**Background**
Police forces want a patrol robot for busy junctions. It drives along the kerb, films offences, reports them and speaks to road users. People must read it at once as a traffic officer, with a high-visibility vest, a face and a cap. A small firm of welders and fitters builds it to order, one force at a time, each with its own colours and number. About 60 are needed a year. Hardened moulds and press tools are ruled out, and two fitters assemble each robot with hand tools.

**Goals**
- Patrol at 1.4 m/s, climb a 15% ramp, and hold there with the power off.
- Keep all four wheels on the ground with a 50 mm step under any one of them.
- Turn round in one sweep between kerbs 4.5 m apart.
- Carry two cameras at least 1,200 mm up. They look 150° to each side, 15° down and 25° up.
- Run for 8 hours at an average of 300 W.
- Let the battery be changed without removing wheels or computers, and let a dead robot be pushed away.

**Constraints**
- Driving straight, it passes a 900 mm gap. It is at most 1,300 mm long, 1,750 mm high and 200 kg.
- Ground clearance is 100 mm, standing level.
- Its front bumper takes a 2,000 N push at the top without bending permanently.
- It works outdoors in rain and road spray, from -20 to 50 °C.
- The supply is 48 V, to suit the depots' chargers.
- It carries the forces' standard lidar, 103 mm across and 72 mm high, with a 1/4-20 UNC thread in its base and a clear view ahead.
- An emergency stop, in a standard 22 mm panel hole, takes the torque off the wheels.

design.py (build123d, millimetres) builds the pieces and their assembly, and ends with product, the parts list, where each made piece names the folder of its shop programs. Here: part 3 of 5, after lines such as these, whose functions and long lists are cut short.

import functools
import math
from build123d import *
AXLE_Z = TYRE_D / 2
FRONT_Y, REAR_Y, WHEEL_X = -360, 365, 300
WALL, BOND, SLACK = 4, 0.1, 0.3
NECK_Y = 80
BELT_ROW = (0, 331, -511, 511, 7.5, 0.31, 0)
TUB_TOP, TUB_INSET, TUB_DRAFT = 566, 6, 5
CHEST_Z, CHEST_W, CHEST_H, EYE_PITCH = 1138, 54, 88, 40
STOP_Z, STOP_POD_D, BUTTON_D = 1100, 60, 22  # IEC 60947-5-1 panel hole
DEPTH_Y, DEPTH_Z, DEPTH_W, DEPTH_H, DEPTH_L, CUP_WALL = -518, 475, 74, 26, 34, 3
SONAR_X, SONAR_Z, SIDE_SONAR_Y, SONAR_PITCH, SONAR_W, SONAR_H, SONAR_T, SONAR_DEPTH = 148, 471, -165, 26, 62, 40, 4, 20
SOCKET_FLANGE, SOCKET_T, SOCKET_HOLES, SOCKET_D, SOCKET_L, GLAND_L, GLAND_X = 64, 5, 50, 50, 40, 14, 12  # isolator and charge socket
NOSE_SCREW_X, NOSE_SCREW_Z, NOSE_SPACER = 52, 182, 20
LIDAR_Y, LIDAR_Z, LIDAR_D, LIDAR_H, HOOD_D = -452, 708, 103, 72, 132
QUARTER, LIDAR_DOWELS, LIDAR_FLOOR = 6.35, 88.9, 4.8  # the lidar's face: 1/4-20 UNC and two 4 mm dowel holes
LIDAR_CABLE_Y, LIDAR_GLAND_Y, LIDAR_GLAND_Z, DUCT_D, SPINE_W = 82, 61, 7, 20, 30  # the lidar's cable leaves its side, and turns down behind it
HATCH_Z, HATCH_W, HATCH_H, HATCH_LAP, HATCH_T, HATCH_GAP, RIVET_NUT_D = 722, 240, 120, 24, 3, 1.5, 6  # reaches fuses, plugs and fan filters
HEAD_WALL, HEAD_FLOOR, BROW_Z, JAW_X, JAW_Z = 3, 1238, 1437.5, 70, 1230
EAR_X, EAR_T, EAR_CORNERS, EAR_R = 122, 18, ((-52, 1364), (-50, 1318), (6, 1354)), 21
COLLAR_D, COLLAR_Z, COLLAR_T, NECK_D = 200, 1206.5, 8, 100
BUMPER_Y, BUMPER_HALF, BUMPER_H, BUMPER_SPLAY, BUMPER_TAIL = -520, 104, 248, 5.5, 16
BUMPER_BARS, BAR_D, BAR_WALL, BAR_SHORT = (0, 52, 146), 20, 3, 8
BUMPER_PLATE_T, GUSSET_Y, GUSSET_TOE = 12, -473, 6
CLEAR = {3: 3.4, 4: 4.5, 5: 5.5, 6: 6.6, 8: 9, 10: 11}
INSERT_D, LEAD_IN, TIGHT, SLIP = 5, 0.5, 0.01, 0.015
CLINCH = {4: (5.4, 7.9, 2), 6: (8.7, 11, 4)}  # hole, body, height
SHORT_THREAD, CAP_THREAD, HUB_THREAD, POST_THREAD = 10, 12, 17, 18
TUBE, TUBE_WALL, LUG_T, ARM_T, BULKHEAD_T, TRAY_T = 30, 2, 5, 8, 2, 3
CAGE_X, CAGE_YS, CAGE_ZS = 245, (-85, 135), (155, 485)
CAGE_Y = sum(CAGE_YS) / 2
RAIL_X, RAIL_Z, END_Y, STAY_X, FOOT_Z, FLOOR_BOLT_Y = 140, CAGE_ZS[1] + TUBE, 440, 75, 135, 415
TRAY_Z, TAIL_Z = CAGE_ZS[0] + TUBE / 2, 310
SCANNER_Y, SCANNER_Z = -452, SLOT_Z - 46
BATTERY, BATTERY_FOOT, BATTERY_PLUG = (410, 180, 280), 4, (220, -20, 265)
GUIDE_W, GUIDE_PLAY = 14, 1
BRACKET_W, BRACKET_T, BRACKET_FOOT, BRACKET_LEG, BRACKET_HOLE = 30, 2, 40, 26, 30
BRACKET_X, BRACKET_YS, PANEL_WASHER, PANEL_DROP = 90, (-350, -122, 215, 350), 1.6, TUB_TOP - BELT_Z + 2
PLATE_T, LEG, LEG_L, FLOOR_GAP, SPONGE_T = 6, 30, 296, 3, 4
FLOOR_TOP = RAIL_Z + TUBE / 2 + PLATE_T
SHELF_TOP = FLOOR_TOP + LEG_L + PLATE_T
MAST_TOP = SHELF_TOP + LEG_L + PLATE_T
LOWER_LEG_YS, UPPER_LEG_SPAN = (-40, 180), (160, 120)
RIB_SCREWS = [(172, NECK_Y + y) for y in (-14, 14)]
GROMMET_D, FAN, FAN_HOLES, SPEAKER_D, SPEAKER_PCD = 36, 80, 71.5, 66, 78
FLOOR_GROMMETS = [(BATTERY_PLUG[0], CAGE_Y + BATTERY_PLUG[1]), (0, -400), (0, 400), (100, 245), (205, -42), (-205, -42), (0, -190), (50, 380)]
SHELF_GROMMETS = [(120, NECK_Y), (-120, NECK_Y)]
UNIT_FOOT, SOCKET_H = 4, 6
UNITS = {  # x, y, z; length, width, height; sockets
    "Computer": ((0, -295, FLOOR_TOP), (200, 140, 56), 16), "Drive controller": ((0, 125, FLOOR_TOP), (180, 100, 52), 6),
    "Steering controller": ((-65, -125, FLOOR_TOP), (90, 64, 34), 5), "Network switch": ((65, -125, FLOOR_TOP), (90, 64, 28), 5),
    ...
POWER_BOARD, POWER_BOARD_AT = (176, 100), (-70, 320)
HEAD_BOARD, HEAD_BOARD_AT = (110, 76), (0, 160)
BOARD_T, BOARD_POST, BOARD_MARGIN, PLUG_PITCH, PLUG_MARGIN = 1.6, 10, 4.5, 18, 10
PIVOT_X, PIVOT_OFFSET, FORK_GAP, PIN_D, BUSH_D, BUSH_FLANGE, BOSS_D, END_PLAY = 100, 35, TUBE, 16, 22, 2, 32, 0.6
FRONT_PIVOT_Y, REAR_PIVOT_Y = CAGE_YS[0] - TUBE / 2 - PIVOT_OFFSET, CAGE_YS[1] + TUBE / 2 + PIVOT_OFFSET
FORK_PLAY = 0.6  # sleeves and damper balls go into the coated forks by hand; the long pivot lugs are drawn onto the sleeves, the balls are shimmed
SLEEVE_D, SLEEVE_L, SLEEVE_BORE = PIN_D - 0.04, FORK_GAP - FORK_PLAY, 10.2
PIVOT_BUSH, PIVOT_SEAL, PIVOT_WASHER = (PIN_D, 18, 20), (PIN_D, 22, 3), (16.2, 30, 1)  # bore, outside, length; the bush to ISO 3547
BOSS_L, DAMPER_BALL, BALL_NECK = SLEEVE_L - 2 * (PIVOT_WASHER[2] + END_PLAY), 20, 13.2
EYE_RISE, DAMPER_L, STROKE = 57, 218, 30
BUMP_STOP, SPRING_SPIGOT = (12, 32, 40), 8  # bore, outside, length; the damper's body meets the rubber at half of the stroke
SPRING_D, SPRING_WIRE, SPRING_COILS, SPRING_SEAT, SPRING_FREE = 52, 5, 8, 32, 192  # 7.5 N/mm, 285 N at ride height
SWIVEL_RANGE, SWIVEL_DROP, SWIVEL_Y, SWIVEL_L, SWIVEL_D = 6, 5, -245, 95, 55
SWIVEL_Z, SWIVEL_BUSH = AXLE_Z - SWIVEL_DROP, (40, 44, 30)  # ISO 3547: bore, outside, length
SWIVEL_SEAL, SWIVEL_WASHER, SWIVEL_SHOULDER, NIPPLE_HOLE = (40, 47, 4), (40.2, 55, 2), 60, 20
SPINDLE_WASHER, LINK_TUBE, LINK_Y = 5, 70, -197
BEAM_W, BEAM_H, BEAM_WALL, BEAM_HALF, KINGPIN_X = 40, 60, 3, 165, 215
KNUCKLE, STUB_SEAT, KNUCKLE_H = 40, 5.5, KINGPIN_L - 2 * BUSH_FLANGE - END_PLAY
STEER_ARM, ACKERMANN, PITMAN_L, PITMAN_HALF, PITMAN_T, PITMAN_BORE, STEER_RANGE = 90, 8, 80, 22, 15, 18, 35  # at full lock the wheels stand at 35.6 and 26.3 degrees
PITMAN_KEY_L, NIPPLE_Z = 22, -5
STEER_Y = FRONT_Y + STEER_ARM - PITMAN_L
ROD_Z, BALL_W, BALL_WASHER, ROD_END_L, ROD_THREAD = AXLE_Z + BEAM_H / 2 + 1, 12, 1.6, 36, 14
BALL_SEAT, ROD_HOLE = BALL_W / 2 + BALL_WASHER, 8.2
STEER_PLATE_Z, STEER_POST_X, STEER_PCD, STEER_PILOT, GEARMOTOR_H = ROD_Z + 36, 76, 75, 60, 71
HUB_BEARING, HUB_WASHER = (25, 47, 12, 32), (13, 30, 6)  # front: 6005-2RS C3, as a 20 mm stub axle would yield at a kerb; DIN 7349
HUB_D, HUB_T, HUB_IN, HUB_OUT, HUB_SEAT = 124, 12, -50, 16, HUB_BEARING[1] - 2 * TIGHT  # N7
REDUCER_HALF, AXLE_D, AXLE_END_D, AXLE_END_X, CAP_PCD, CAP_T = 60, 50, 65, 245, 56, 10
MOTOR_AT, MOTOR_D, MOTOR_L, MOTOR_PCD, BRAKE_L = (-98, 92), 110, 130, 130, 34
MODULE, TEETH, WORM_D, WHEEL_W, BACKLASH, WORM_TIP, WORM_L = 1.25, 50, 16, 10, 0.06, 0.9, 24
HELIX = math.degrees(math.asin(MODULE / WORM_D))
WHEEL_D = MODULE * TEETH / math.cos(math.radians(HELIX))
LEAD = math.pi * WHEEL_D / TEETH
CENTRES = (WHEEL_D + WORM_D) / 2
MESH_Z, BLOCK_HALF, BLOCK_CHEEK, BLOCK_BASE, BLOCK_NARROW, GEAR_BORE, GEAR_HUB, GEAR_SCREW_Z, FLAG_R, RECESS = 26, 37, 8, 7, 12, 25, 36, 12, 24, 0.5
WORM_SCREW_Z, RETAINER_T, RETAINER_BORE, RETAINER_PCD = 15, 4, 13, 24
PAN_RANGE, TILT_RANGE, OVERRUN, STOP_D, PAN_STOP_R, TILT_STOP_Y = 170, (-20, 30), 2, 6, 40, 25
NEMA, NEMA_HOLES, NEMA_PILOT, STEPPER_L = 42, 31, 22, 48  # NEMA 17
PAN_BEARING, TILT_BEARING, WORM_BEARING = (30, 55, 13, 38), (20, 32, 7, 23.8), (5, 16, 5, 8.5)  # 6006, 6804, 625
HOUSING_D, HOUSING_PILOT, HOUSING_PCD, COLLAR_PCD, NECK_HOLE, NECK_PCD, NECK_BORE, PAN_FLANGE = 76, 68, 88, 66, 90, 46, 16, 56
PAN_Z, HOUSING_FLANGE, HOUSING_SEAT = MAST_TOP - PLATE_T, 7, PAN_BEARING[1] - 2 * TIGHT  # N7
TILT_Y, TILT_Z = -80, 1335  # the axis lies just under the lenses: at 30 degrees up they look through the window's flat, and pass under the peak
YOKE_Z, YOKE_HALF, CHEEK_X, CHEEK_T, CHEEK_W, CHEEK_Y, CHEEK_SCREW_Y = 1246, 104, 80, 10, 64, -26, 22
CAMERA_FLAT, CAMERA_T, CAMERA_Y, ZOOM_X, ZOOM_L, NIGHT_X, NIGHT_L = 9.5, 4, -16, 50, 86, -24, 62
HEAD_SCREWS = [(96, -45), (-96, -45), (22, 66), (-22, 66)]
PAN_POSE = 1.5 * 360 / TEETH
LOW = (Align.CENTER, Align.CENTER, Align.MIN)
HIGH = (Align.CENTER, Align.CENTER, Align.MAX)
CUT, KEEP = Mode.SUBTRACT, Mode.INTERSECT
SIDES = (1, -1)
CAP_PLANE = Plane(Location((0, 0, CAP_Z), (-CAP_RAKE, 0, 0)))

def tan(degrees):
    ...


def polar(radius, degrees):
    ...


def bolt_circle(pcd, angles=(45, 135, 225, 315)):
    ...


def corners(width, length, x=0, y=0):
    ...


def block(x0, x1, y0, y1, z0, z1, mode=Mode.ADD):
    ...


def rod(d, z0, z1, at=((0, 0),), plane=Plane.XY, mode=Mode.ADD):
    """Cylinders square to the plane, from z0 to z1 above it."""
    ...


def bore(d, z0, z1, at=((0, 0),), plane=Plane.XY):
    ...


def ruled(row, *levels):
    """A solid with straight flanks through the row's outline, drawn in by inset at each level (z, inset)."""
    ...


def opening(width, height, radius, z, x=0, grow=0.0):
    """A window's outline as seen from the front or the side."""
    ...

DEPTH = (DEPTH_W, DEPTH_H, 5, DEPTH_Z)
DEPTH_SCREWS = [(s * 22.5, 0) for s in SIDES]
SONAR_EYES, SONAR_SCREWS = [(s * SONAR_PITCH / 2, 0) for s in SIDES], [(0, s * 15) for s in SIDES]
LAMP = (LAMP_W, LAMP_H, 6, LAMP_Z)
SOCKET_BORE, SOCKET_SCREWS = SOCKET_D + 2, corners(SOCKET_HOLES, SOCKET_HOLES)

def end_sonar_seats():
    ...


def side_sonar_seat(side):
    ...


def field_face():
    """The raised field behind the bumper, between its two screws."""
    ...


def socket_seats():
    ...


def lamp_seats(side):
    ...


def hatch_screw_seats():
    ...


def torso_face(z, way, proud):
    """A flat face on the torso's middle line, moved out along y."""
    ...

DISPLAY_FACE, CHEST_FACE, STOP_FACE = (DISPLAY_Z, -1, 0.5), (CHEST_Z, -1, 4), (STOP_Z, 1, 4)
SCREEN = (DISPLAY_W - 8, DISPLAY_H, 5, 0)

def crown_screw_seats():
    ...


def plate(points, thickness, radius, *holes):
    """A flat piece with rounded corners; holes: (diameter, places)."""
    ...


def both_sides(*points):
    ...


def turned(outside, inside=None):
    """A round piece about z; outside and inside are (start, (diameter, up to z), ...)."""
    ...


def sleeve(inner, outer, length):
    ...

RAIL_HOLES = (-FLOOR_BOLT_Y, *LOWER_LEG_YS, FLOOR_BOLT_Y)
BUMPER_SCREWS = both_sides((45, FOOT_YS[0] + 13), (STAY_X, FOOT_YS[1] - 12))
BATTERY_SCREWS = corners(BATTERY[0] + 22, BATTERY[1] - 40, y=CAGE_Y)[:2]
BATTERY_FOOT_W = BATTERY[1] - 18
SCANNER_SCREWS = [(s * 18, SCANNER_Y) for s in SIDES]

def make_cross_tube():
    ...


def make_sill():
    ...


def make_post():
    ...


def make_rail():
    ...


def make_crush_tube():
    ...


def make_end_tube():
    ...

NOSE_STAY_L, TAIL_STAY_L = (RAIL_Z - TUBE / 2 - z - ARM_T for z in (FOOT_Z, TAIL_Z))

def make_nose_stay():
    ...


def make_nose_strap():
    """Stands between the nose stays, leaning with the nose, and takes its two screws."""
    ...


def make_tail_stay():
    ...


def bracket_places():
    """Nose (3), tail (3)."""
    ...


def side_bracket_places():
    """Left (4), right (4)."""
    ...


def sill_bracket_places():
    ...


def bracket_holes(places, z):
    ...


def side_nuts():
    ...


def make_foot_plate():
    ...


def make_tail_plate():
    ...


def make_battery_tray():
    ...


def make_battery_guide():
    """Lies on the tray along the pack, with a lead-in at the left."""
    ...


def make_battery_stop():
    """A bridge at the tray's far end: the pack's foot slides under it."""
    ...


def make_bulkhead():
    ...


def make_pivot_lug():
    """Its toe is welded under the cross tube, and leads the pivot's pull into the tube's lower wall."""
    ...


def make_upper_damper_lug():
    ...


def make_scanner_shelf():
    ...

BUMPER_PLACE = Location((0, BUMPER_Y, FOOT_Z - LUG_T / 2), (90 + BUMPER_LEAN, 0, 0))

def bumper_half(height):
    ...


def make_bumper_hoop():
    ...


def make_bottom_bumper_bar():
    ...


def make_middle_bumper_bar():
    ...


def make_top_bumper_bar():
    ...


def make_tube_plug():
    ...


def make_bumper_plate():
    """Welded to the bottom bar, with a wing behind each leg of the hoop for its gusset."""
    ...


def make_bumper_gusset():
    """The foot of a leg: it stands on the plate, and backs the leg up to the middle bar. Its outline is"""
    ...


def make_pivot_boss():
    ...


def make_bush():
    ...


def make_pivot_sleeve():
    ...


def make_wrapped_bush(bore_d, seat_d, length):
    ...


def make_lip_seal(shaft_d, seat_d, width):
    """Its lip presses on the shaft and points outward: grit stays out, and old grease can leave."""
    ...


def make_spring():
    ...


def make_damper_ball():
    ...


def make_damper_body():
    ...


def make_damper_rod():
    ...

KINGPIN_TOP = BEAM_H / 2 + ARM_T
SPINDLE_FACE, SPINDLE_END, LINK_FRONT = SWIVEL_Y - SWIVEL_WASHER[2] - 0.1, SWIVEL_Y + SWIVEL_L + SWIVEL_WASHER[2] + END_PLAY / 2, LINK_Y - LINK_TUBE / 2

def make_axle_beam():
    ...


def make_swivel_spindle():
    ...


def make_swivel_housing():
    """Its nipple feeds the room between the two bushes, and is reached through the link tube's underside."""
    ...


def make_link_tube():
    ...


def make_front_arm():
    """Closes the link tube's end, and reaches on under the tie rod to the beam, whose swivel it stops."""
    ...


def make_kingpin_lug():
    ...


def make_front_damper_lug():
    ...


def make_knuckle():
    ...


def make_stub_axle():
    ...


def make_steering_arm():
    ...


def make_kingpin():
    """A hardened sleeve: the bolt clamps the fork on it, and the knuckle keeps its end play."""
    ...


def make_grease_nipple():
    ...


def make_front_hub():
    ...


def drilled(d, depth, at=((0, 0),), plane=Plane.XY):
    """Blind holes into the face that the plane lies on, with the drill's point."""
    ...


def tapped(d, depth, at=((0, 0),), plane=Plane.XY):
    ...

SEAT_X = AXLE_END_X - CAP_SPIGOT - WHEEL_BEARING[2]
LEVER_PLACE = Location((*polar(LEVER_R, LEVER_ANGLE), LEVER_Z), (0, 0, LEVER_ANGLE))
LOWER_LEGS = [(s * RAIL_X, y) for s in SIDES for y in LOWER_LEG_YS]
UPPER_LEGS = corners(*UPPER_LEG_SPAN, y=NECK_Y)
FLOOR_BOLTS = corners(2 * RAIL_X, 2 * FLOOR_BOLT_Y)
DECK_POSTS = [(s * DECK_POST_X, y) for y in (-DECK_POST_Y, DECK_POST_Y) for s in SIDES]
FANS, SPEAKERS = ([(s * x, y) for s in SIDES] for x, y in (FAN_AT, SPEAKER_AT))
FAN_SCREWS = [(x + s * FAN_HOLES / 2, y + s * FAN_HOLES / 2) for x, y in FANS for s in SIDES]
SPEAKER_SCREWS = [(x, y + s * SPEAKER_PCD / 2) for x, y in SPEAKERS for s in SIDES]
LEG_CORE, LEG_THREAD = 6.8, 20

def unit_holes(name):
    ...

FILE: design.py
def unit_screws(z):
    return [(at[0] + x, at[1] + y) for name, (at, _, _) in UNITS.items() if at[2] == z for x, y in unit_holes(name)]


def unit_sockets(name):
    _, (length, _, _), count = UNITS[name]
    return [((k + 0.5) * (length - 8) / count - length / 2 + 4, 0) for k in range(count)]


def board_holes(size, at=(0, 0)):
    return [(at[0] + i * (size[0] / 2 - BOARD_MARGIN), at[1] + s * (size[1] / 2 - BOARD_MARGIN)) for i in (1, 0, -1) for s in SIDES]


def plug_places(size, rows):
    """Keyed sockets stand in a row along each long edge, with a gap for the middle screw."""
    steps = lambda row: [k - (len(row) - 1) / 2 for k in range(len(row))]
    return {name: (step * PLUG_PITCH + math.copysign(6, step), s * (PLUG_MARGIN - size[1] / 2)) for s, row in zip(SIDES, rows) for name, step in zip(row, steps(row))}


def floor_threads():
    return {4: unit_screws(FLOOR_TOP) + FAN_SCREWS + SPEAKER_SCREWS, 3: board_holes(POWER_BOARD, POWER_BOARD_AT)}


def floor_outline(gap):
    """Arcs that follow the inside of the lower body at that distance."""
    inset = TUB_INSET + WALL + (TUB_TOP - FLOOR_TOP + PLATE_T / 2) * tan(TUB_DRAFT) + gap
    edge = ruled(BELT_ROW, (0, inset), (1, inset)).faces().sort_by(Axis.Z)[0].outer_wire()
    with BuildSketch() as outline:
        with BuildLine():
            for k in range(0, 160, 2):
                ThreePointArc(*(edge @ ((k + j) % 160 / 160) for j in range(3)))
        make_face()
    return outline.sketch


def make_floor_seal():
    """Keeps the wheels' spray from the electrics; the panels squeeze it from 4 to 3, as their brackets are set."""
    with BuildPart() as strip:
        extrude(floor_outline(FLOOR_GAP - SPONGE_T), PLATE_T, dir=(0, 0, 1))
        extrude(floor_outline(FLOOR_GAP), PLATE_T, dir=(0, 0, 1), mode=CUT)
    return strip.part


def make_floor_plate():
    with BuildPart() as floor:
        extrude(floor_outline(FLOOR_GAP), PLATE_T, dir=(0, 0, 1))
        for d, places in (*floor_threads().items(), (CLEAR[8], LOWER_LEGS + FLOOR_BOLTS), (CLEAR[5], DECK_POSTS),
                          (CLEAR[6], bracket_holes(bracket_places(), FLOOR_TOP)),  # the brackets' M4 screws can follow the panels by 1.3 each way
                          (CLINCH[4][0], side_nuts()), (GROMMET_D, FLOOR_GROMMETS), (SPEAKER_D - 2, SPEAKERS)):
            bore(d, 0, PLATE_T, places)
        for x, y in FANS:  # finger guards
            for k, length in enumerate((36, 66, 76, 66, 36), -2):
                extrude(opening(length, 9, 4.5, y + 15 * k, x), PLATE_T, mode=CUT)
    return floor.part


def leg_section():
    """A 30 x 30 profile with four T-slots."""
    side = [(15, -14), (15, -4), (12.5, -4), (12.5, -8), (10.5, -8), (7, -4.5), (7, 4.5), (10.5, 8), (12.5, 8), (12.5, 4), (15, 4), (15, 14)]
    return [(x * c - y * s, x * s + y * c) for c, s in ((1, 0), (0, 1), (-1, 0), (0, -1)) for x, y in side]


def make_mast_leg():
    with BuildPart() as leg:
        add(plate(leg_section(), LEG_L, 0, (LEG_CORE, [(0, 0)])))
        bore(8, 0, LEG_THREAD)
        bore(8, LEG_L - LEG_THREAD, LEG_L)
    return leg.part


def shelf_threads():
    return {4: unit_screws(SHELF_TOP) + both_sides(*RIB_SCREWS), 3: board_holes(HEAD_BOARD, HEAD_BOARD_AT)}


def make_shelf():
    outline = both_sides((156, -56), (206, NECK_Y - 30), (206, NECK_Y + 30), (160, 198), (80, 280))
    return plate(outline, PLATE_T, 5, *shelf_threads().items(), (CLEAR[8], LOWER_LEGS + UPPER_LEGS), (GROMMET_D, SHELF_GROMMETS))


def make_unit(name):
    """A bought box with a foot at each end and a row of keyed sockets; the large ones are finned."""
    length, width, height = UNITS[name][1]
    with BuildPart() as unit:
        Box(length + 26, width, UNIT_FOOT, align=LOW)
        Box(length, width, height, align=LOW)
        if width > 70:
            with Locations(*((0, s * y, height) for s in SIDES for y in range(14, width // 2 - 3, 8))):
                Box(length, 5, 10, align=HIGH, mode=CUT)
        with Locations(*((x, y, height) for x, y in unit_sockets(name))):
            Box(11, 12, SOCKET_H, align=LOW)
        if name == "Router":
            rod(9, height, height + 110, [(s * (length / 2 - 8), 18) for s in SIDES])
        bore(CLEAR[4], 0, UNIT_FOOT, unit_holes(name))
    return unit.part


def make_battery():
    """It slides in from the left."""
    (length, width, height), (x, y, z) = BATTERY, BATTERY_PLUG
    with BuildPart() as pack:
        Box(length + 42, BATTERY_FOOT_W, BATTERY_FOOT, align=LOW)
        chamfer(pack.edges().filter_by(Axis.Y).group_by(Axis.Z)[-1], 2)
        with BuildSketch():
            RectangleRounded(length, width, 8)
        extrude(amount=height)
        with BuildSketch(Plane.XY.offset(height / 2 + 20)):  # a handle at each end
            RectangleRounded(length + 90, 120, 16)
            RectangleRounded(length + 66, 96, 4, mode=CUT)
        extrude(amount=16)
        block(length / 2, x + 12, y - 22, y + 22, z - 50, z)
        bore(CLEAR[6], 0, BATTERY_FOOT, [(x, y - CAGE_Y) for x, y in BATTERY_SCREWS])
    return pack.part


def board(size):
    return plate(both_sides((size[0] / 2, -size[1] / 2), (size[0] / 2, size[1] / 2)), BOARD_T, 0, (3.2, board_holes(size)))


def make_power_board():
    return board(POWER_BOARD)


def make_head_board():
    return board(HEAD_BOARD)


def make_board_post():
    with BuildPart() as post:
        hexagon(5.5, 0, BOARD_POST)
        rod(3, -PLATE_T, 0)
        bore(3, BOARD_POST - 8, BOARD_POST)
    return post.part


def make_grommet():
    with BuildPart() as grommet:
        rod(GROMMET_D + 3, -PLATE_T - 2, 2)
        add(Pos(0, 0, -PLATE_T) * sleeve(GROMMET_D, GROMMET_D + 4, PLATE_T), mode=CUT)
        bore(GROMMET_D - 4, -PLATE_T - 2, 2)
    return grommet.part


def make_fan():
    with BuildPart() as fan:
        add(plate(both_sides((FAN / 2, -FAN / 2), (FAN / 2, FAN / 2)), 29, 5, (CLEAR[4], corners(FAN_HOLES, FAN_HOLES))))
        with BuildSketch():
            Circle(FAN / 2 - 2)
            Circle(16, mode=CUT)
            with PolarLocations(26, 7):
                Rectangle(30, 5, rotation=25, mode=CUT)
        extrude(amount=29, mode=CUT)
        bore(FAN - 4, 25, 29)
        with BuildSketch(Plane.XY.offset(27)):  # finger guard
            for radius in (32, 24, 16, 8):
                Circle(radius)
                Circle(radius - 2, mode=CUT)
            for angle in (0, 90):
                Rectangle(FAN - 2, 3, rotation=angle)
        extrude(amount=2)
    return fan.part


def make_speaker():
    with BuildPart() as speaker:
        with BuildSketch(Plane.XZ):
            Polygon((0, 16), (12, 16), (SPEAKER_D / 2 - 2, 0), (44, 0), (44, 4), (SPEAKER_D / 2, 4), (20, 20), (24, 20), (24, 34), (0, 34), align=None)
        revolve(axis=Axis.Z)
        bore(CLEAR[4], 0, 4, bolt_circle(SPEAKER_PCD, (90, 270)))
    return speaker.part


def make_lidar():
    with BuildPart() as lidar:
        rod(LIDAR_D, 0, LIDAR_H)
        rod(10, -LIDAR_GLAND_Y, 0, [(0, LIDAR_GLAND_Z)], Plane.XZ)
        bore(QUARTER, 0, 7.1)
        bore(4.1, 0, 5.5, bolt_circle(LIDAR_DOWELS, (0, 180)))
    return lidar.part


def make_scanner():
    with BuildPart() as scanner:
        Box(50, 50, 34, align=LOW)
        rod(44, 34, 62)
        bore(4, 0, 10, [(x, 0) for x, _ in SCANNER_SCREWS])
    return scanner.part


def make_depth_camera():
    with BuildPart() as camera:
        extrude(opening(*DEPTH[:3], 0, grow=-SLACK), -DEPTH_L)
        bore(3, -DEPTH_L, 7 - DEPTH_L, DEPTH_SCREWS)
        bore(12, -1, 0, [(x, 0) for x in (-24, 0, 24)])
    return camera.part

def make_sonar():
    """Its flange lies on the panel, and its two barrels go through it."""
    with BuildPart() as sonar:
        extrude(opening(SONAR_W, SONAR_H, 12, 0), SONAR_T)
        fillet(sonar.faces().sort_by(Axis.Z)[-1].edges(), 1.5)
        rod(BUTTON_D, -SONAR_DEPTH, SONAR_T + 3, SONAR_EYES)
        bore(15, SONAR_T + 1, SONAR_T + 3, SONAR_EYES)
        bore(3.8, 0, SONAR_T, SONAR_SCREWS)
    return sonar.part


def make_side_lamp():
    with BuildPart() as lamp:
        extrude(opening(*LAMP[:3], 0), 7)
        fillet(lamp.faces().sort_by(Axis.Z)[-1].edges(), 4)
        rod(BUTTON_D, -14, 0)
    return lamp.part


def make_display():
    with BuildPart() as screen:
        Box(SCREEN[0] + 4, SCREEN[1] + 4, 8, align=HIGH)
        Box(SCREEN[0] - 11, SCREEN[1] - 11, 11, align=LOW)
    return screen.part


def panel_part(d, depth, rim, height, dish):
    """A round fitting for a panel hole: a threaded barrel behind z = 0 and a rim in front."""
    with BuildPart() as fitting:
        rod(d, -depth, 0)
        rod(rim, 0, height)
        chamfer(fitting.edges().sort_by(Axis.Z)[-1], 1)
        bore(dish, height - 1.5, height)
    return fitting.part


def make_stop_button():
    with BuildPart() as button:
        rod(BUTTON_D, -45, 16)
        rod(30, 0, 6)
        rod(40, 16, 28)
        fillet(button.edges().sort_by(Axis.Z)[-1], 8)
    return button.part


def sealed_fitting(height):
    """A square flange on z = 0, which four screws keep from turning, and behind it a closed case with two cable glands."""
    with BuildPart() as fitting:
        extrude(opening(SOCKET_FLANGE, SOCKET_FLANGE, 7, 0), SOCKET_T)
        rod(44, SOCKET_T, height)
        chamfer(fitting.edges().sort_by(Axis.Z)[-1], 1)
        rod(SOCKET_D, -SOCKET_L, 0)
        rod(19, -SOCKET_L - GLAND_L, -SOCKET_L, [(s * GLAND_X, 0) for s in SIDES])
        bore(CLEAR[4], 0, SOCKET_T, SOCKET_SCREWS)
    return fitting.part


def make_isolator():
    with BuildPart() as isolator:
        add(sealed_fitting(10))
        Box(8, 36, 26, align=LOW)
    return isolator.part


# ---------------------------------------------------------------- pan and tilt
# Both axes have the same worm drive. Its frame: z along the axis from the face that carries it, the worm along y at x = CENTRES.

BLOCK_SCREWS, BLOCK_DOWELS = ([(CENTRES + 14, s * y) for s in SIDES] for y in (22, 12))  # the dowels hold the centre distance
BLOCK_DOWEL = 4
DOWEL_SLOT = (BLOCK_DOWEL, BLOCK_DOWEL + 2, BLOCK_DOWEL / 2, *BLOCK_DOWELS[1][::-1])  # the second dowel lies in a slot, and only clocks the block
SENSOR_SCREWS = [(-42, s * 8) for s in SIDES]
PAN_FRAME = Location((0, NECK_Y, PAN_Z), (180, 0, 0))
HEAD_FRAME = Location((0, NECK_Y, 0), (0, 0, PAN_POSE))
TILT_FRAME = HEAD_FRAME * Location((-CHEEK_X, TILT_Y, TILT_Z), (0, 90, 0))
WORM_FRAME = Location((CENTRES, BLOCK_HALF, MESH_Z), (90, 0, 0))
WORM_END = 2 * BLOCK_HALF - BLOCK_CHEEK
WORM = ((4, (12, BLOCK_HALF - WORM_L / 2), (WORM_D + 2 * MODULE, BLOCK_HALF + WORM_L / 2), (12, WORM_END - 2), (8, WORM_END), (WORM_BEARING[0], WORM_END + 3.5), (4, WORM_END + 12)),)
RETAINER_SCREWS = bolt_circle(RETAINER_PCD, (45, 225))
WORM_BORE_END = 26
GEAR_BLANK = ((RECESS, (28.5, 2), (GEAR_HUB, MESH_Z - WHEEL_W / 2), (WHEEL_D + 2 * MODULE, MESH_Z + WHEEL_W / 2)), (RECESS, (GEAR_BORE, MESH_Z + WHEEL_W / 2)))
LOWER_BEARING_Z, UPPER_BEARING_Z = PAN_Z + RECESS + 1, COLLAR_Z - RECESS - PAN_BEARING[2]
PAN_HOUSING = ((PAN_Z + RECESS, (HOUSING_PILOT - 0.03, MAST_TOP), (HOUSING_PCD + 11, MAST_TOP + HOUSING_FLANGE), (HOUSING_D, COLLAR_Z)),
               (PAN_Z + RECESS, (HOUSING_SEAT, LOWER_BEARING_Z + PAN_BEARING[2]), (49, UPPER_BEARING_Z), (HOUSING_SEAT, COLLAR_Z)))
PAN_FOOT = PAN_Z - MESH_Z - 7
PAN_SHAFT = ((PAN_FOOT, (GEAR_BORE - 0.04, LOWER_BEARING_Z + 0.5), (PAN_BEARING[0] - SLIP, COLLAR_Z - RECESS), (36, HEAD_FLOOR - 10), (PAN_FLANGE - 0.06, HEAD_FLOOR)),
             (PAN_FOOT, (NECK_BORE, HEAD_FLOOR)))
SKIRT_Z = COLLAR_Z + COLLAR_T + 2
NECK = (SKIRT_Z, (NECK_D, YOKE_Z)), (SKIRT_Z, (NECK_D - 8, HEAD_FLOOR - 3), (PAN_FLANGE, HEAD_FLOOR), (24, YOKE_Z))
TILT_SHAFT = ((-TILT_BEARING[2], (TILT_BEARING[0] + TIGHT, 0), (23, 2), (GEAR_BORE - 0.04, MESH_Z + WHEEL_W / 2), (28, 2 * CHEEK_X - 2), (23, 2 * CHEEK_X),
               (TILT_BEARING[0] + TIGHT, 2 * CHEEK_X + TILT_BEARING[2])),)
TILT_FLAT = (CHEEK_X - 47, 2 * CHEEK_X - 4)
CRADLE_SCREWS, CRADLE_SEAT = [(3, 0), (20, 0)], Plane((-CAMERA_FLAT, 0, 0), (0, -1, 0), (-1, 0, 0))
CAMERA_SCREW_YS = (18, 38)
CAMERA_SCREWS = [(x, y) for x in (ZOOM_X, NIGHT_X) for y in CAMERA_SCREW_YS]
CHEEK_FOOT, CHEEK_TOP, CHEEK_BORE = TILT_Z - YOKE_Z - PLATE_T, 48, 29
CHEEK_SCREWS = corners(2 * CHEEK_X + CHEEK_T, 2 * CHEEK_SCREW_Y, y=CHEEK_Y)
CHEEK_CRANK = CHEEK_Y - TILT_Y
TILT_STOPS = [tuple(Vector(STOP_D / 2 - CAMERA_FLAT, s * TILT_STOP_Y).rotate(Axis.Z, angle - s * OVERRUN))[:2] for s, angle in zip(SIDES, TILT_RANGE)]
SCREW_FLAT, SCREW_FLAT_W = GEAR_BORE / 2 - 0.5, 10


def make_worm():
    root, top = WORM_D / 2 - 1.25 * MODULE, WORM_D / 2 + MODULE + 0.3
    flank_run = (top - root) * tan(20)
    with BuildPart() as groove:
        with BuildLine():
            Helix(LEAD, LEAD, WORM_D / 2)
        with BuildSketch(Plane.XZ):
            Polygon((root, -WORM_TIP / 2), (top, -WORM_TIP / 2 - flank_run), (top, WORM_TIP / 2 + flank_run), (root, WORM_TIP / 2), align=None)
        sweep(is_frenet=True)
    with BuildPart() as worm:
        add(turned(*WORM), rotation=(0, 0, 90))
        for k in range(-4, 4):
            add(Pos(0, 0, BLOCK_HALF + k * LEAD) * groove.part, mode=CUT)
        bore(5, 0, WORM_BORE_END)
        drilled(4.8, WORM_BORE_END + 1, plane=Plane.YX)
        bore(3, 0, 7, [(0, WORM_SCREW_Z)], Plane.YZ)
    return worm.part


def make_worm_wheel():
    pressure = math.atan(tan(20) / math.cos(math.radians(HELIX)))
    base, involute = WHEEL_D / 2 * math.cos(pressure), lambda a: math.tan(a) - a
    half_tooth = lambda r: math.degrees((LEAD / 2 - BACKLASH) / WHEEL_D + involute(pressure) - involute(math.acos(base / r)))
    radii, step = (WHEEL_D / 2 - 1.25 * MODULE, WHEEL_D / 2, WHEEL_D / 2 + MODULE + 0.2), 360 / TEETH
    with BuildSketch() as gap:
        with BuildLine():
            flanks = [ThreePointArc(*(polar(r, s * (step / 2 - half_tooth(r))) for r in radii)) for s in SIDES]
            for end in (0, 1):
                Line(flanks[0] @ end, flanks[1] @ end)
        make_face()
    reach = WHEEL_W / 2 + 0.5
    twist = math.degrees(reach * tan(HELIX) / (WHEEL_D / 2))
    cutter = Solid.make_loft([Location((0, 0, MESH_Z + s * reach), (0, 0, s * twist)) * gap.wire() for s in SIDES], ruled=True)
    with BuildPart() as wheel:
        add(turned(*GEAR_BLANK))
        add([Rot(0, 0, (k + 0.5) * step) * cutter for k in range(TEETH)], mode=CUT)
        bore(5, 0, GEAR_HUB, [(0, GEAR_SCREW_Z)], Plane.XZ)
        bore(3, 0, 40, [(-FLAG_R, 0)])
    return wheel.part


def make_worm_block():
    inner, x0, x1 = BLOCK_HALF - BLOCK_CHEEK, CENTRES - BLOCK_NARROW, CENTRES + NEMA / 2
    face = Plane(WORM_FRAME)
    with BuildPart() as mount:
        block(x0, x1, -BLOCK_HALF, BLOCK_HALF, 0, BLOCK_BASE)
        block(x1 - NEMA, x1, inner, BLOCK_HALF, 0, MESH_Z + NEMA / 2)
        block(x0, CENTRES + BLOCK_NARROW, -BLOCK_HALF, -inner, 0, MESH_Z + BLOCK_NARROW)
        fillet(mount.edges().filter_by(Axis.Z).sort_by_distance((x0, inner, BLOCK_BASE / 2))[0], 8.5)
        bore(NEMA_PILOT, 0, BLOCK_CHEEK, plane=face)
        bore(CLEAR[3], 0, BLOCK_CHEEK, corners(NEMA_HOLES, NEMA_HOLES), face)
        bore(WORM_BEARING[1] - TIGHT, WORM_END, WORM_END + WORM_BEARING[2], plane=face)
        bore(RETAINER_BORE, WORM_END, 2 * BLOCK_HALF, plane=face)
        bore(CLEAR[3], WORM_END, 2 * BLOCK_HALF, RETAINER_SCREWS, face)
        bore(4, 0, BLOCK_BASE, BLOCK_SCREWS)
        bore(BLOCK_DOWEL - 2 * TIGHT, 0, BLOCK_BASE, BLOCK_DOWELS)
    return mount.part


def make_bearing_retainer():
    """Holds the worm's bearing on its shoulder, so that none of the worm's thrust reaches the stepper."""
    return plate(both_sides((BLOCK_NARROW, -BLOCK_NARROW), (BLOCK_NARROW, BLOCK_NARROW)), RETAINER_T, 2, (RETAINER_BORE + 0.5, [(0, 0)]), (3, RETAINER_SCREWS))


def make_stepper():
    with BuildPart() as motor:
        Box(NEMA, NEMA, STEPPER_L, align=HIGH)
        chamfer(motor.edges().filter_by(Axis.Z), 4)
        rod(NEMA_PILOT - 0.05, 0, 2)
        block(-8, 8, NEMA / 2, NEMA / 2 + 6, 1 - STEPPER_L, 10 - STEPPER_L)
        bore(3, -4.5, 0, corners(NEMA_HOLES, NEMA_HOLES))
        bore(5.1, -44, 2)
        bore(26, -38, -10)
    return motor.part


def make_stepper_rotor():
    with BuildPart() as rotor:
        rod(4.98, -43, 24)
        rod(25.6, -37.9, -10.1)
        block(2, 3, -3, 3, 8, 24, CUT)
    return rotor.part


def make_home_sensor():
    with BuildPart() as sensor:
        block(-46, 5 - FLAG_R, -4, 4, 0, 4)
        block(-46, -37, -12, 12, 0, 4)
        for s in SIDES:
            block(s * 3.75 - FLAG_R - 1.25, s * 3.75 - FLAG_R + 1.25, -3, 3, 4, 15)
        bore(CLEAR[3], 0, 4, SENSOR_SCREWS)
    return sensor.part


TOP_PLATE_THREADS = {4: bolt_circle(HOUSING_PCD), 3: SENSOR_SCREWS}


def top_plate_blank(pilot):
    x, y = ((span + LEG) / 2 for span in UPPER_LEG_SPAN)
    return plate(both_sides((x, -y), (x, y)), PLATE_T, 3, (CLEAR[8], corners(*UPPER_LEG_SPAN)), (pilot, [(0, 0)]))


def dowel_seats(z0, z1):
    bore(BLOCK_DOWEL, z0, z1, BLOCK_DOWELS[:1])
    extrude(Plane.XY.offset(z0) * opening(*DOWEL_SLOT), z1 - z0, mode=CUT)


def make_top_plate():
    with BuildPart() as top:
        add(top_plate_blank(HOUSING_PILOT))
        for d, places in (*TOP_PLATE_THREADS.items(), (CLEAR[4], BLOCK_SCREWS)):
            bore(d, 0, PLATE_T, places)
        dowel_seats(0, PLATE_T)
    return top.part


def make_pan_housing():
    with BuildPart() as housing:
        add(turned(*PAN_HOUSING))
        bore(CLEAR[4], MAST_TOP, MAST_TOP + HOUSING_FLANGE, bolt_circle(HOUSING_PCD))
        tapped(4, SHORT_THREAD, bolt_circle(COLLAR_PCD), Plane.XY.offset(COLLAR_Z))
    return housing.part


def screw_flat(z):
    block(-10, 10, -20, -SCREW_FLAT, z - SCREW_FLAT_W / 2, z + SCREW_FLAT_W / 2, CUT)


def make_pan_shaft():
    with BuildPart() as shaft:
        add(turned(*PAN_SHAFT))
        screw_flat(PAN_Z - GEAR_SCREW_Z)
        bore(4, HEAD_FLOOR - 10, HEAD_FLOOR, bolt_circle(NECK_PCD))
    return shaft.part


def make_neck():
    with BuildPart() as neck:
        add(turned(*NECK))
        bore(CLEAR[4], HEAD_FLOOR, YOKE_Z, bolt_circle(NECK_PCD))
        bore(STOP_D - 2 * TIGHT, SKIRT_Z, YOKE_Z, [(0, -PAN_STOP_R)])
    return neck.part


def make_v_ring():
    """Drawn nearly as fitted: the shaft stretches it from 34 to 36, and the collar bends its lip from 7.5 high to 6."""
    with BuildPart() as seal:
        with BuildSketch(Plane.XZ):
            Polygon((17.5, 1.2), (20.5, -0.4), (22, -0.4), (19.3, 2.1), (21.5, 2.1), (21.5, 6), (17.5, 6), align=None)
        revolve(axis=Axis.Z)
    return seal.part


def make_yoke_plate():
    outline = both_sides((YOKE_HALF, CHEEK_Y - CHEEK_W / 2), (YOKE_HALF, 26), (40, 76))
    return plate(outline, PLATE_T, 5, (CLEAR[4], bolt_circle(NECK_PCD) + CHEEK_SCREWS + HEAD_SCREWS), (24, [(0, 0)]))


def cheek_foot_screws(back):
    return [(back * CHEEK_CRANK + s * CHEEK_SCREW_Y, -CHEEK_T / 2) for s in SIDES]


def cheek_blank(back, foot):
    """A cheek reaches forward over the window's sill. x points down, and back is the sign of y toward the back of the head."""
    half, sill = CHEEK_W / 2, CHEEK_FOOT - 21
    edge = [(-CHEEK_TOP, -half), (sill, -half), (sill, CHEEK_CRANK - half), (foot, CHEEK_CRANK - half), (foot, CHEEK_CRANK + half),
            (sill, CHEEK_CRANK + half), (-CHEEK_TOP, half - 12)]
    with BuildPart() as blank:
        with BuildSketch() as outline:
            Polygon(*((x, back * y) for x, y in edge[::back]), align=None)
            fillet([v for v in outline.vertices() if v.X < CHEEK_FOOT], 10)
        extrude(amount=CHEEK_T)
        bore(CHEEK_BORE, 0, CHEEK_T)
    return blank.part


def yoke_cheek(back):
    with BuildPart() as cheek:
        add(Pos(0, 0, -CHEEK_T) * cheek_blank(back, CHEEK_FOOT))
        bore(TILT_BEARING[1] - TIGHT, -TILT_BEARING[2], 0)
        chamfer([e for e in cheek.edges(Select.LAST).filter_by(GeomType.CIRCLE) if abs(e.center().Z) < 0.01], LEAD_IN)
        tapped(4, CAP_THREAD, cheek_foot_screws(back), Plane.YZ.offset(CHEEK_FOOT))
    return cheek.part


def make_right_yoke_cheek():
    """Carries the tilt drive."""
    with BuildPart() as cheek:
        add(yoke_cheek(1))
        for d, places in ((CLEAR[4], BLOCK_SCREWS), (3, SENSOR_SCREWS)):
            bore(d, -CHEEK_T, 0, places)
        dowel_seats(-CHEEK_T, 0)
    return cheek.part


def make_left_yoke_cheek():
    """Carries the pins that stop the cradle."""
    with BuildPart() as cheek:
        add(yoke_cheek(-1))
        bore(STOP_D - 2 * TIGHT, -CHEEK_T, 0, TILT_STOPS)
    return cheek.part


def make_tilt_shaft():
    with BuildPart() as shaft:
        add(turned(*TILT_SHAFT))
        screw_flat(GEAR_SCREW_Z)
        block(-20, -CAMERA_FLAT, -20, 20, *TILT_FLAT, CUT)
        tapped(4, SHORT_THREAD, [(0, CHEEK_X + x) for x, _ in CRADLE_SCREWS], CRADLE_SEAT)
    return shaft.part


def make_camera_cradle():
    x0, x1, front, back = TILT_FLAT[0] - CHEEK_X + 2, TILT_FLAT[1] - CHEEK_X - 1, -TILT_STOP_Y - 7, CAMERA_SCREW_YS[1] + 8
    return plate([(x0, -10), (x1 - 30, -10), (x1 - 16, front), (x1, front), (x1, back), (x0, back)], CAMERA_T, 5, (CLEAR[4], CRADLE_SCREWS + CAMERA_SCREWS))


def make_camera(width, length, lens):
    with BuildPart() as camera:
        block(-width / 2, width / 2, CAMERA_Y + 8, CAMERA_Y + length, 0, 52)
        rod(lens, -CAMERA_Y - 8, -CAMERA_Y, [(0, 26)], Plane.XZ)
        bore(lens - 8, -CAMERA_Y - 2, -CAMERA_Y, [(0, 26)], Plane.XZ)
        bore(4, 0, 8, [(0, y) for y in CAMERA_SCREW_YS])
    return camera.part


# ---------------------------------------------------------------- standard parts

CAP_HEADS = {3: (5.5, 2.5), 4: (7, 3), 6: (10, 5), QUARTER: (9.5, 4.8), 8: (13, 6), 10: (16, 8)}
NUTS = {4: (7, 3.2, 5), 6: (10, 5.2, 7), 8: (13, 6.8, 9.2), 10: (16, 8.4, 11.4), 12: (18, 10.8, 14.4), 16: (24, 14.8, 19.6)}


def hexagon(flats, z0, z1, mode=Mode.ADD):
    with BuildSketch(Plane.XY.offset(z0)) as outline:
        RegularPolygon(flats / 2, 6, major_radius=False)
    extrude(outline.sketch, z1 - z0, mode=mode)


@functools.cache
def make_cap_screw(d, length):
    with BuildPart() as screw:
        rod(d, -length, 0)
        rod(CAP_HEADS[d][0], 0, d)
        hexagon(CAP_HEADS[d][1], 0.45 * d, d, CUT)
    return screw.part


@functools.cache
def make_button_screw(length):
    with BuildPart() as screw:
        with BuildSketch(Plane.XZ):
            Polygon((0, -length), (2, -length), (2, 0), (3.8, 0), (3.8, 0.3), (3.4, 0.9), (1.6, 2.2), (0, 2.2), align=None)
        revolve(axis=Axis.Z)
        hexagon(2.5, 0.9, 2.2, CUT)
    return screw.part


def make_hexagon_bolt(d, length, head):
    with BuildPart() as bolt:
        rod(d, -length, 0)
        hexagon(NUTS[d][0], 0, head)
    return bolt.part


def make_tapping_screw(length):
    with BuildPart() as screw:
        with BuildSketch(Plane.XZ):
            Polygon((0, -length), (0.35, -length), (1.75, 2.8 - length), (1.75, 0), (3.3, 0), (3.3, 1.7), (2.25, 2.9), (0, 2.9), align=None)
        revolve(axis=Axis.Z)
    return screw.part


def make_pin(d, z0, z1):
    with BuildPart() as pin:
        rod(d, z0, z1)
    return pin.part


def make_nut(d, flats, height, collar=0):
    with BuildPart() as nut:
        hexagon(flats, 0, height)
        if collar:
            rod(0.87 * flats, height, collar)
        bore(d, 0, max(height, collar))
    return nut.part


def make_lock_nut(d):
    return make_nut(d, *NUTS[d])


def make_insert():
    with BuildPart() as insert:
        rod(INSERT_D, -8, 0)
        bore(4, -8, 0)
    return insert.part


def make_clinch_nut(d):
    hole, body, height = CLINCH[d]
    with BuildPart() as nut:
        rod(hole, -0.9, 0)
        rod(body, 0, height)
        bore(d, -1, height)
    return nut.part


def make_rivet_nut():
    """Drawn before it is set"""
    with BuildPart() as nut:
        rod(RIVET_NUT_D, -11, 0)
        rod(9, 0, HATCH_GAP - BOND)
        bore(4, -11, HATCH_GAP)
    return nut.part


def make_inner_ring(bearing):
    return sleeve(bearing[0], bearing[3], bearing[2])


def make_outer_ring(bearing):
    return sleeve(bearing[3] + 0.6, bearing[1], bearing[2])


def ball_row(bearing, play):
    """The balls of a wheel bearing, as one ring in the outer race"""
    bore_d, _, width, ring_d = bearing
    return Pos(0, 0, width / 2 - 3 - play) * sleeve(bore_d, ring_d + 10 + 2 * play, 6 + 2 * play)


def make_wheel_bearing_inner(bearing):
    with BuildPart() as race:
        add([make_inner_ring(bearing), ball_row(bearing, 0)])
    return race.part


def make_wheel_bearing_outer(bearing):
    with BuildPart() as race:
        add(make_outer_ring(bearing))
        add(ball_row(bearing, 0.05), mode=CUT)
    return race.part


# ---------------------------------------------------------------- assembly

COUNTS = {}
FLIP = Rot(180, 0, 0)


def copies(name, piece, places):
    COUNTS[name] = len(places)
    return [place * piece for place in places]


def along(side, x, y, z):
    """A place whose z points outboard on that side."""
    return Location((side * x, y, z), (0, 90 * side, 0))


def upright(x, y, z):
    """A place for a flat piece that stands fore and aft."""
    return Pos(x, y, z) * Plane.YZ.location


def above(points, z, *frames):
    return [frame * Pos(x, y, z) for frame in frames or [Location()] for x, y in points]


def below(points, z, *frames):
    return [place * FLIP for place in above(points, z, *frames)]


def stacked(frames, *heights):
    return [frame * Pos(0, 0, z) for frame in frames for z in heights]


def fork(x):
    return [s * x + dx for s in SIDES for dx in (FORK_GAP / 2, -FORK_GAP / 2 - LUG_T)]


if __name__ == "__main__":
    home, centre, both_ends = [Location()], [(0, 0)], [Location(), Rot(0, 0, 180)]
    eye_z, top_eye_z = AXLE_Z + EYE_RISE, AXLE_Z + EYE_RISE + DAMPER_L
    axle_ys, pivot_ys = (FRONT_Y, REAR_Y), (FRONT_PIVOT_Y, REAR_PIVOT_Y)
    pivots = [along(s, PIVOT_X, y, AXLE_Z) for y in pivot_ys for s in SIDES]
    hinges = pivots + [along(s, RAIL_X, y, z) for z in (eye_z, top_eye_z) for y in axle_ys for s in SIDES]
    dampers = [Pos(s * RAIL_X, y, eye_z) for y in axle_ys for s in SIDES]
    swivel, both_faces = Location((0, 0, SWIVEL_Z), (-90, 0, 0)), (Location(), FLIP)
    boss_faces = stacked([at * turn for at in pivots for turn in both_faces], BOSS_L / 2)
    housing_faces = below(centre, SWIVEL_Y, swivel) + stacked([swivel], SWIVEL_Y + SWIVEL_L)
    tray = Pos(0, CAGE_Y, TRAY_Z + TRAY_T)
    bulkheads = [Pos(0, y) * end * Plane.XZ.offset(TUBE / 2).location for y, end in zip(CAGE_YS, both_ends)]
    kingpins = [Location((s * KINGPIN_X, FRONT_Y, AXLE_Z), (0, 0, 90 - 90 * s)) for s in SIDES]
    wheels = [along(s, WHEEL_X, y, AXLE_Z) for y in axle_ys for s in SIDES]
    balls = [Location((s * x, FRONT_Y + STEER_ARM, ROD_Z), (0, 0, 90 - 90 * s * t)) for s in SIDES for x, t in ((PITMAN_HALF, 1), (KINGPIN_X - ACKERMANN, -1))]
    steering, pitman = Pos(0, STEER_Y, STEER_PLATE_Z + LUG_T), Pos(0, STEER_Y, ROD_Z + BALL_SEAT)
    half_axles = [along(s, 0, REAR_Y, AXLE_Z) for s in SIDES]
    reducer = upright(0, REAR_Y, AXLE_Z)
    motor = reducer * Pos(*MOTOR_AT)
    encoders = [steering * Pos(0, 0, GEARMOTOR_H), motor * Pos(0, 0, MOTOR_L + BRAKE_L)]
    brake_lever, flanges = motor * Pos(0, 0, MOTOR_L) * LEVER_PLACE, stacked([reducer, reducer * FLIP], REDUCER_HALF)
    hub_bearings, wheel_bearings = stacked(wheels[:2], HUB_IN, HUB_OUT - HUB_BEARING[2]), stacked(half_axles, SEAT_X)
    floor_z, shelf_z = FLOOR_TOP - PLATE_T, SHELF_TOP - PLATE_T
    brackets, bracket_hole, field = bracket_places(), [(0, -BRACKET_HOLE)], field_face().location
    side_washers = above(bracket_hole, BRACKET_T, *side_bracket_places()) + below(bracket_hole, 0, *sill_bracket_places())
    floor_grip = PLATE_T + PANEL_WASHER
    bracket_grips = 2 * [floor_grip, floor_grip, ARM_T]
    panel_screws = [at * Pos(0, -BRACKET_HOLE, -grip) * FLIP for at, grip in zip(brackets, bracket_grips)]
    with_washer = [k for k, grip in enumerate(bracket_grips) if grip == floor_grip]
    board_posts = above(board_holes(POWER_BOARD, POWER_BOARD_AT), FLOOR_TOP) + above(board_holes(HEAD_BOARD, HEAD_BOARD_AT), SHELF_TOP)
    lamps = [plane.location for s in SIDES for plane in lamp_seats(s)]
    sockets = [Rot(0, 0, 180) * plane.location for plane in socket_seats()]
    sonars = [*(end * plane.location for end in both_ends for plane in end_sonar_seats()), *(side_sonar_seat(s).location for s in SIDES)]
    hatch_screws = [plane.location for plane in hatch_screw_seats()]
    depth_camera = Location((0, DEPTH_Y, DEPTH_Z), (90, 0, 0))
    display, chest, stop = (torso_face(*face).location for face in (DISPLAY_FACE, CHEST_FACE, STOP_FACE))
    eyes = above([(0, s * EYE_PITCH / 2) for s in SIDES], -3, chest)
    lidar, neck, cap = Pos(0, LIDAR_Y), Pos(0, NECK_Y), HEAD_FRAME * CAP_PLANE.location
    pedestal_front = lidar * Plane.XZ.location
    worm_drives = [PAN_FRAME, TILT_FRAME]
    steppers = [frame * WORM_FRAME for frame in worm_drives]
    worms = [steppers[0] * Rot(0, 0, 180 - PAN_POSE * TEETH), steppers[1] * Rot(0, 0, 180)]
    worm_wheels = [PAN_FRAME * Rot(0, 0, -PAN_POSE), TILT_FRAME]
    cheeks = [TILT_FRAME, TILT_FRAME * Pos(0, 0, 2 * CHEEK_X) * FLIP]
    pan_bearings = stacked([neck], LOWER_BEARING_Z, UPPER_BEARING_Z)
    cradle = HEAD_FRAME * Pos(0, TILT_Y, TILT_Z + CAMERA_FLAT)
    crown_screws = [cap * plane.location for plane in crown_screw_seats()]
    ears = [HEAD_FRAME * Pos(s * EAR_X, 0) for s in SIDES]

    assembly = Compound(children=[
        *copies("Cross tube", make_cross_tube(), [along(1, 0, y, z) for z in CAGE_ZS for y in CAGE_YS]),  # Cross tube
        *copies("Sill", make_sill(), [Location((s * CAGE_X, CAGE_Y, CAGE_ZS[0]), (-90, 0, 0)) for s in SIDES]),  # Sill
        *copies("Post", make_post(), [Pos(s * CAGE_X, y, sum(CAGE_ZS) / 2) for y in CAGE_YS for s in SIDES]),  # Post
        *copies("Rail", make_rail(), [Location((s * RAIL_X, 0, RAIL_Z), (-90, 0, 0)) for s in SIDES]),  # Rail
        *copies("Crush tube", make_crush_tube(), above([(s * RAIL_X, y) for s in SIDES for y in RAIL_HOLES], RAIL_Z - TUBE / 2)),  # Crush tube
        *copies("End tube", make_end_tube(), [end * along(1, 0, -END_Y, RAIL_Z) for end in both_ends]),  # End tube
        *copies("Nose stay", make_nose_stay(), above([(s * STAY_X, -END_Y) for s in SIDES], FOOT_Z + ARM_T + NOSE_STAY_L / 2)),  # Nose stay
        *copies("Tail stay", make_tail_stay(), above([(s * STAY_X, END_Y) for s in SIDES], TAIL_Z + ARM_T + TAIL_STAY_L / 2)),  # Tail stay
        *copies("Foot plate", make_foot_plate(), stacked(home, FOOT_Z)),  # Foot plate
        *copies("Tail plate", make_tail_plate(), stacked(home, TAIL_Z)),  # Tail plate
        *copies("Battery tray", make_battery_tray(), stacked(home, TRAY_Z)),  # Battery tray
        *copies("Battery guide", make_battery_guide(), [tray * Pos(0, 0, LUG_T / 2) * turn * Pos(0, BATTERY[1] / 2 + GUIDE_PLAY, -LUG_T / 2) for turn in both_faces]),  # Battery guide
        *copies("Battery stop", make_battery_stop(), [tray * upright(-BATTERY[0] / 2 - 0.3 - LUG_T, 0, 0)]),  # Battery stop
        *copies("Bulkhead", make_bulkhead(), bulkheads),  # Bulkhead
        *copies("Pivot lug", make_pivot_lug(), [Pos(0, y) * end * upright(x, TUBE / 2, AXLE_Z) for y, end in zip(CAGE_YS, both_ends[::-1]) for x in fork(PIVOT_X)]),  # Pivot lug
        *copies("Upper damper lug", make_upper_damper_lug(), [upright(x, y, top_eye_z) * Rot(0, 0, 180) for x in fork(RAIL_X) for y in axle_ys]),  # Upper damper lug
        *copies("Scanner shelf", make_scanner_shelf(), stacked(home, SCANNER_Z - TRAY_T)),  # Scanner shelf
        *copies("Nose strap", make_nose_strap(), stacked([field], -WALL - NOSE_SPACER - LUG_T)),  # Nose strap
        *copies("Bumper hoop", make_bumper_hoop(), [BUMPER_PLACE]),  # Bumper hoop
        *copies("Bottom bumper bar", make_bottom_bumper_bar(), [BUMPER_PLACE * Pos(0, BUMPER_BARS[0])]),  # Bottom bumper bar
        *copies("Middle bumper bar", make_middle_bumper_bar(), [BUMPER_PLACE * Pos(0, BUMPER_BARS[1])]),  # Middle bumper bar
        *copies("Top bumper bar", make_top_bumper_bar(), [BUMPER_PLACE * Pos(0, BUMPER_BARS[2])]),  # Top bumper bar
        *copies("Tube plug", make_tube_plug(), [BUMPER_PLACE * Location((s * bumper_half(-BUMPER_TAIL), -BUMPER_TAIL, 0), (90, -s * BUMPER_SPLAY, 0)) for s in SIDES]),  # Tube plug
        *copies("Bumper plate", make_bumper_plate(), stacked(home, FOOT_Z - BUMPER_PLATE_T)),  # Bumper plate
        *copies("Bumper gusset", make_bumper_gusset(), [upright(s * bumper_half(BUMPER_BARS[1] / 2) - ARM_T / 2, 0, 0) for s in SIDES]),  # Bumper gusset
        *copies("Bumper screw", make_cap_screw(8, 25), below(BUMPER_SCREWS, FOOT_Z - BUMPER_PLATE_T)),  # Bumper screw
        *copies("Pivot boss", make_pivot_boss(), pivots),  # Pivot boss
        *copies("Pivot bush", make_wrapped_bush(*PIVOT_BUSH), stacked(pivots, -PIVOT_BUSH[2] / 2)),  # Pivot bush
        *copies("Pivot seal", make_lip_seal(*PIVOT_SEAL), boss_faces),  # Pivot seal

        *copies("Pivot thrust washer", sleeve(*PIVOT_WASHER), boss_faces),  # Pivot thrust washer
        *copies("Bush", make_bush(), stacked([at * turn for at in kingpins for turn in both_faces], KNUCKLE_H / 2)),  # Bush
        *copies("Pivot sleeve", make_pivot_sleeve(), pivots),  # Pivot sleeve
        *copies("Pivot bolt", make_cap_screw(10, 55), stacked(hinges, FORK_GAP / 2 + LUG_T)),  # Pivot bolt
        *copies("Pivot nut", make_lock_nut(10), below(centre, -FORK_GAP / 2 - LUG_T, *hinges)),  # Pivot nut
        *copies("Damper body", make_damper_body(), dampers),  # Damper body
        *copies("Damper rod", make_damper_rod(), dampers),  # Damper rod
        *copies("Bump stop", sleeve(*BUMP_STOP), stacked(dampers, SPRING_SEAT + SPRING_SPIGOT)),  # Bump stop
        *copies("Damper ball", make_damper_ball(), hinges[4:]),  # Damper ball
        *copies("Damper shim", sleeve(SLEEVE_BORE, 16, FORK_PLAY / 2), [at * turn * Pos(0, 0, SLEEVE_L / 2) for at in hinges[4:] for turn in both_faces]),  # Damper shim
        *copies("Spring", make_spring(), stacked(dampers, SPRING_SEAT)),  # Spring
        *copies("Axle beam", make_axle_beam(), [along(1, 0, FRONT_Y, AXLE_Z)]),  # Axle beam
        *copies("Front arm", make_front_arm(), [upright(s * PIVOT_X - ARM_T / 2, FRONT_Y, AXLE_Z) for s in SIDES]),  # Front arm
        *copies("Link tube", make_link_tube(), [along(1, 0, LINK_Y, SWIVEL_Z)]),  # Link tube
        *copies("Swivel housing", make_swivel_housing(), [swivel]),  # Swivel housing
        *copies("Swivel bush", make_wrapped_bush(*SWIVEL_BUSH), stacked(housing_faces, -SWIVEL_SEAL[2] - SWIVEL_BUSH[2])),  # Swivel bush
        *copies("Swivel seal", make_lip_seal(*SWIVEL_SEAL), housing_faces),  # Swivel seal
        *copies("Swivel thrust washer", sleeve(*SWIVEL_WASHER), housing_faces),  # Swivel thrust washer
        *copies("Swivel grease nipple", make_grease_nipple(), below([(0, LINK_Y)], SWIVEL_Z - SWIVEL_D / 2)),  # Swivel grease nipple
        *copies("Swivel spindle", make_swivel_spindle(), [swivel]),  # Swivel spindle
        *copies("Spindle washer", sleeve(17.5, 56, SPINDLE_WASHER), stacked([swivel], SPINDLE_END)),  # Spindle washer
        *copies("Spindle nut", make_lock_nut(16), stacked([swivel], SPINDLE_END + SPINDLE_WASHER)),  # Spindle nut
        *copies("Kingpin lug", make_kingpin_lug(), stacked([at * turn for at in kingpins for turn in both_faces], BEAM_H / 2)),  # Kingpin lug
        *copies("Front damper lug", make_front_damper_lug(), [upright(x, FRONT_Y, eye_z) for x in fork(RAIL_X)]),  # Front damper lug
        *copies("Knuckle", make_knuckle(), kingpins),  # Knuckle
        *copies("Stub axle", make_stub_axle(), wheels[:2]),  # Stub axle
        *copies("Steering arm", make_steering_arm(), [Location((s * KINGPIN_X, FRONT_Y, ROD_Z - BALL_SEAT - ARM_T * (s > 0)), (0, 90 - 90 * s, 0)) for s in SIDES]),  # Steering arm
        *copies("Kingpin", make_kingpin(), kingpins),  # Kingpin
        *copies("Kingpin bolt", make_cap_screw(10, 90), stacked(kingpins, KINGPIN_TOP)),  # Kingpin bolt
        *copies("Kingpin nut", make_lock_nut(10), below(centre, -KINGPIN_TOP, *kingpins)),  # Kingpin nut
        *copies("Grease nipple", make_grease_nipple(), [at * Location((0, -KNUCKLE / 2, NIPPLE_Z), (90, 0, 0)) for at in kingpins]),  # Grease nipple
        *copies("Hub washer", sleeve(*HUB_WASHER), stacked(wheels[:2], HUB_OUT)),  # Hub washer
        *copies("Axle nut", make_lock_nut(12), stacked(wheels[:2], HUB_OUT + HUB_WASHER[2])),  # Axle nut
        *copies("Front hub", make_front_hub(), wheels[:2]),  # Front hub
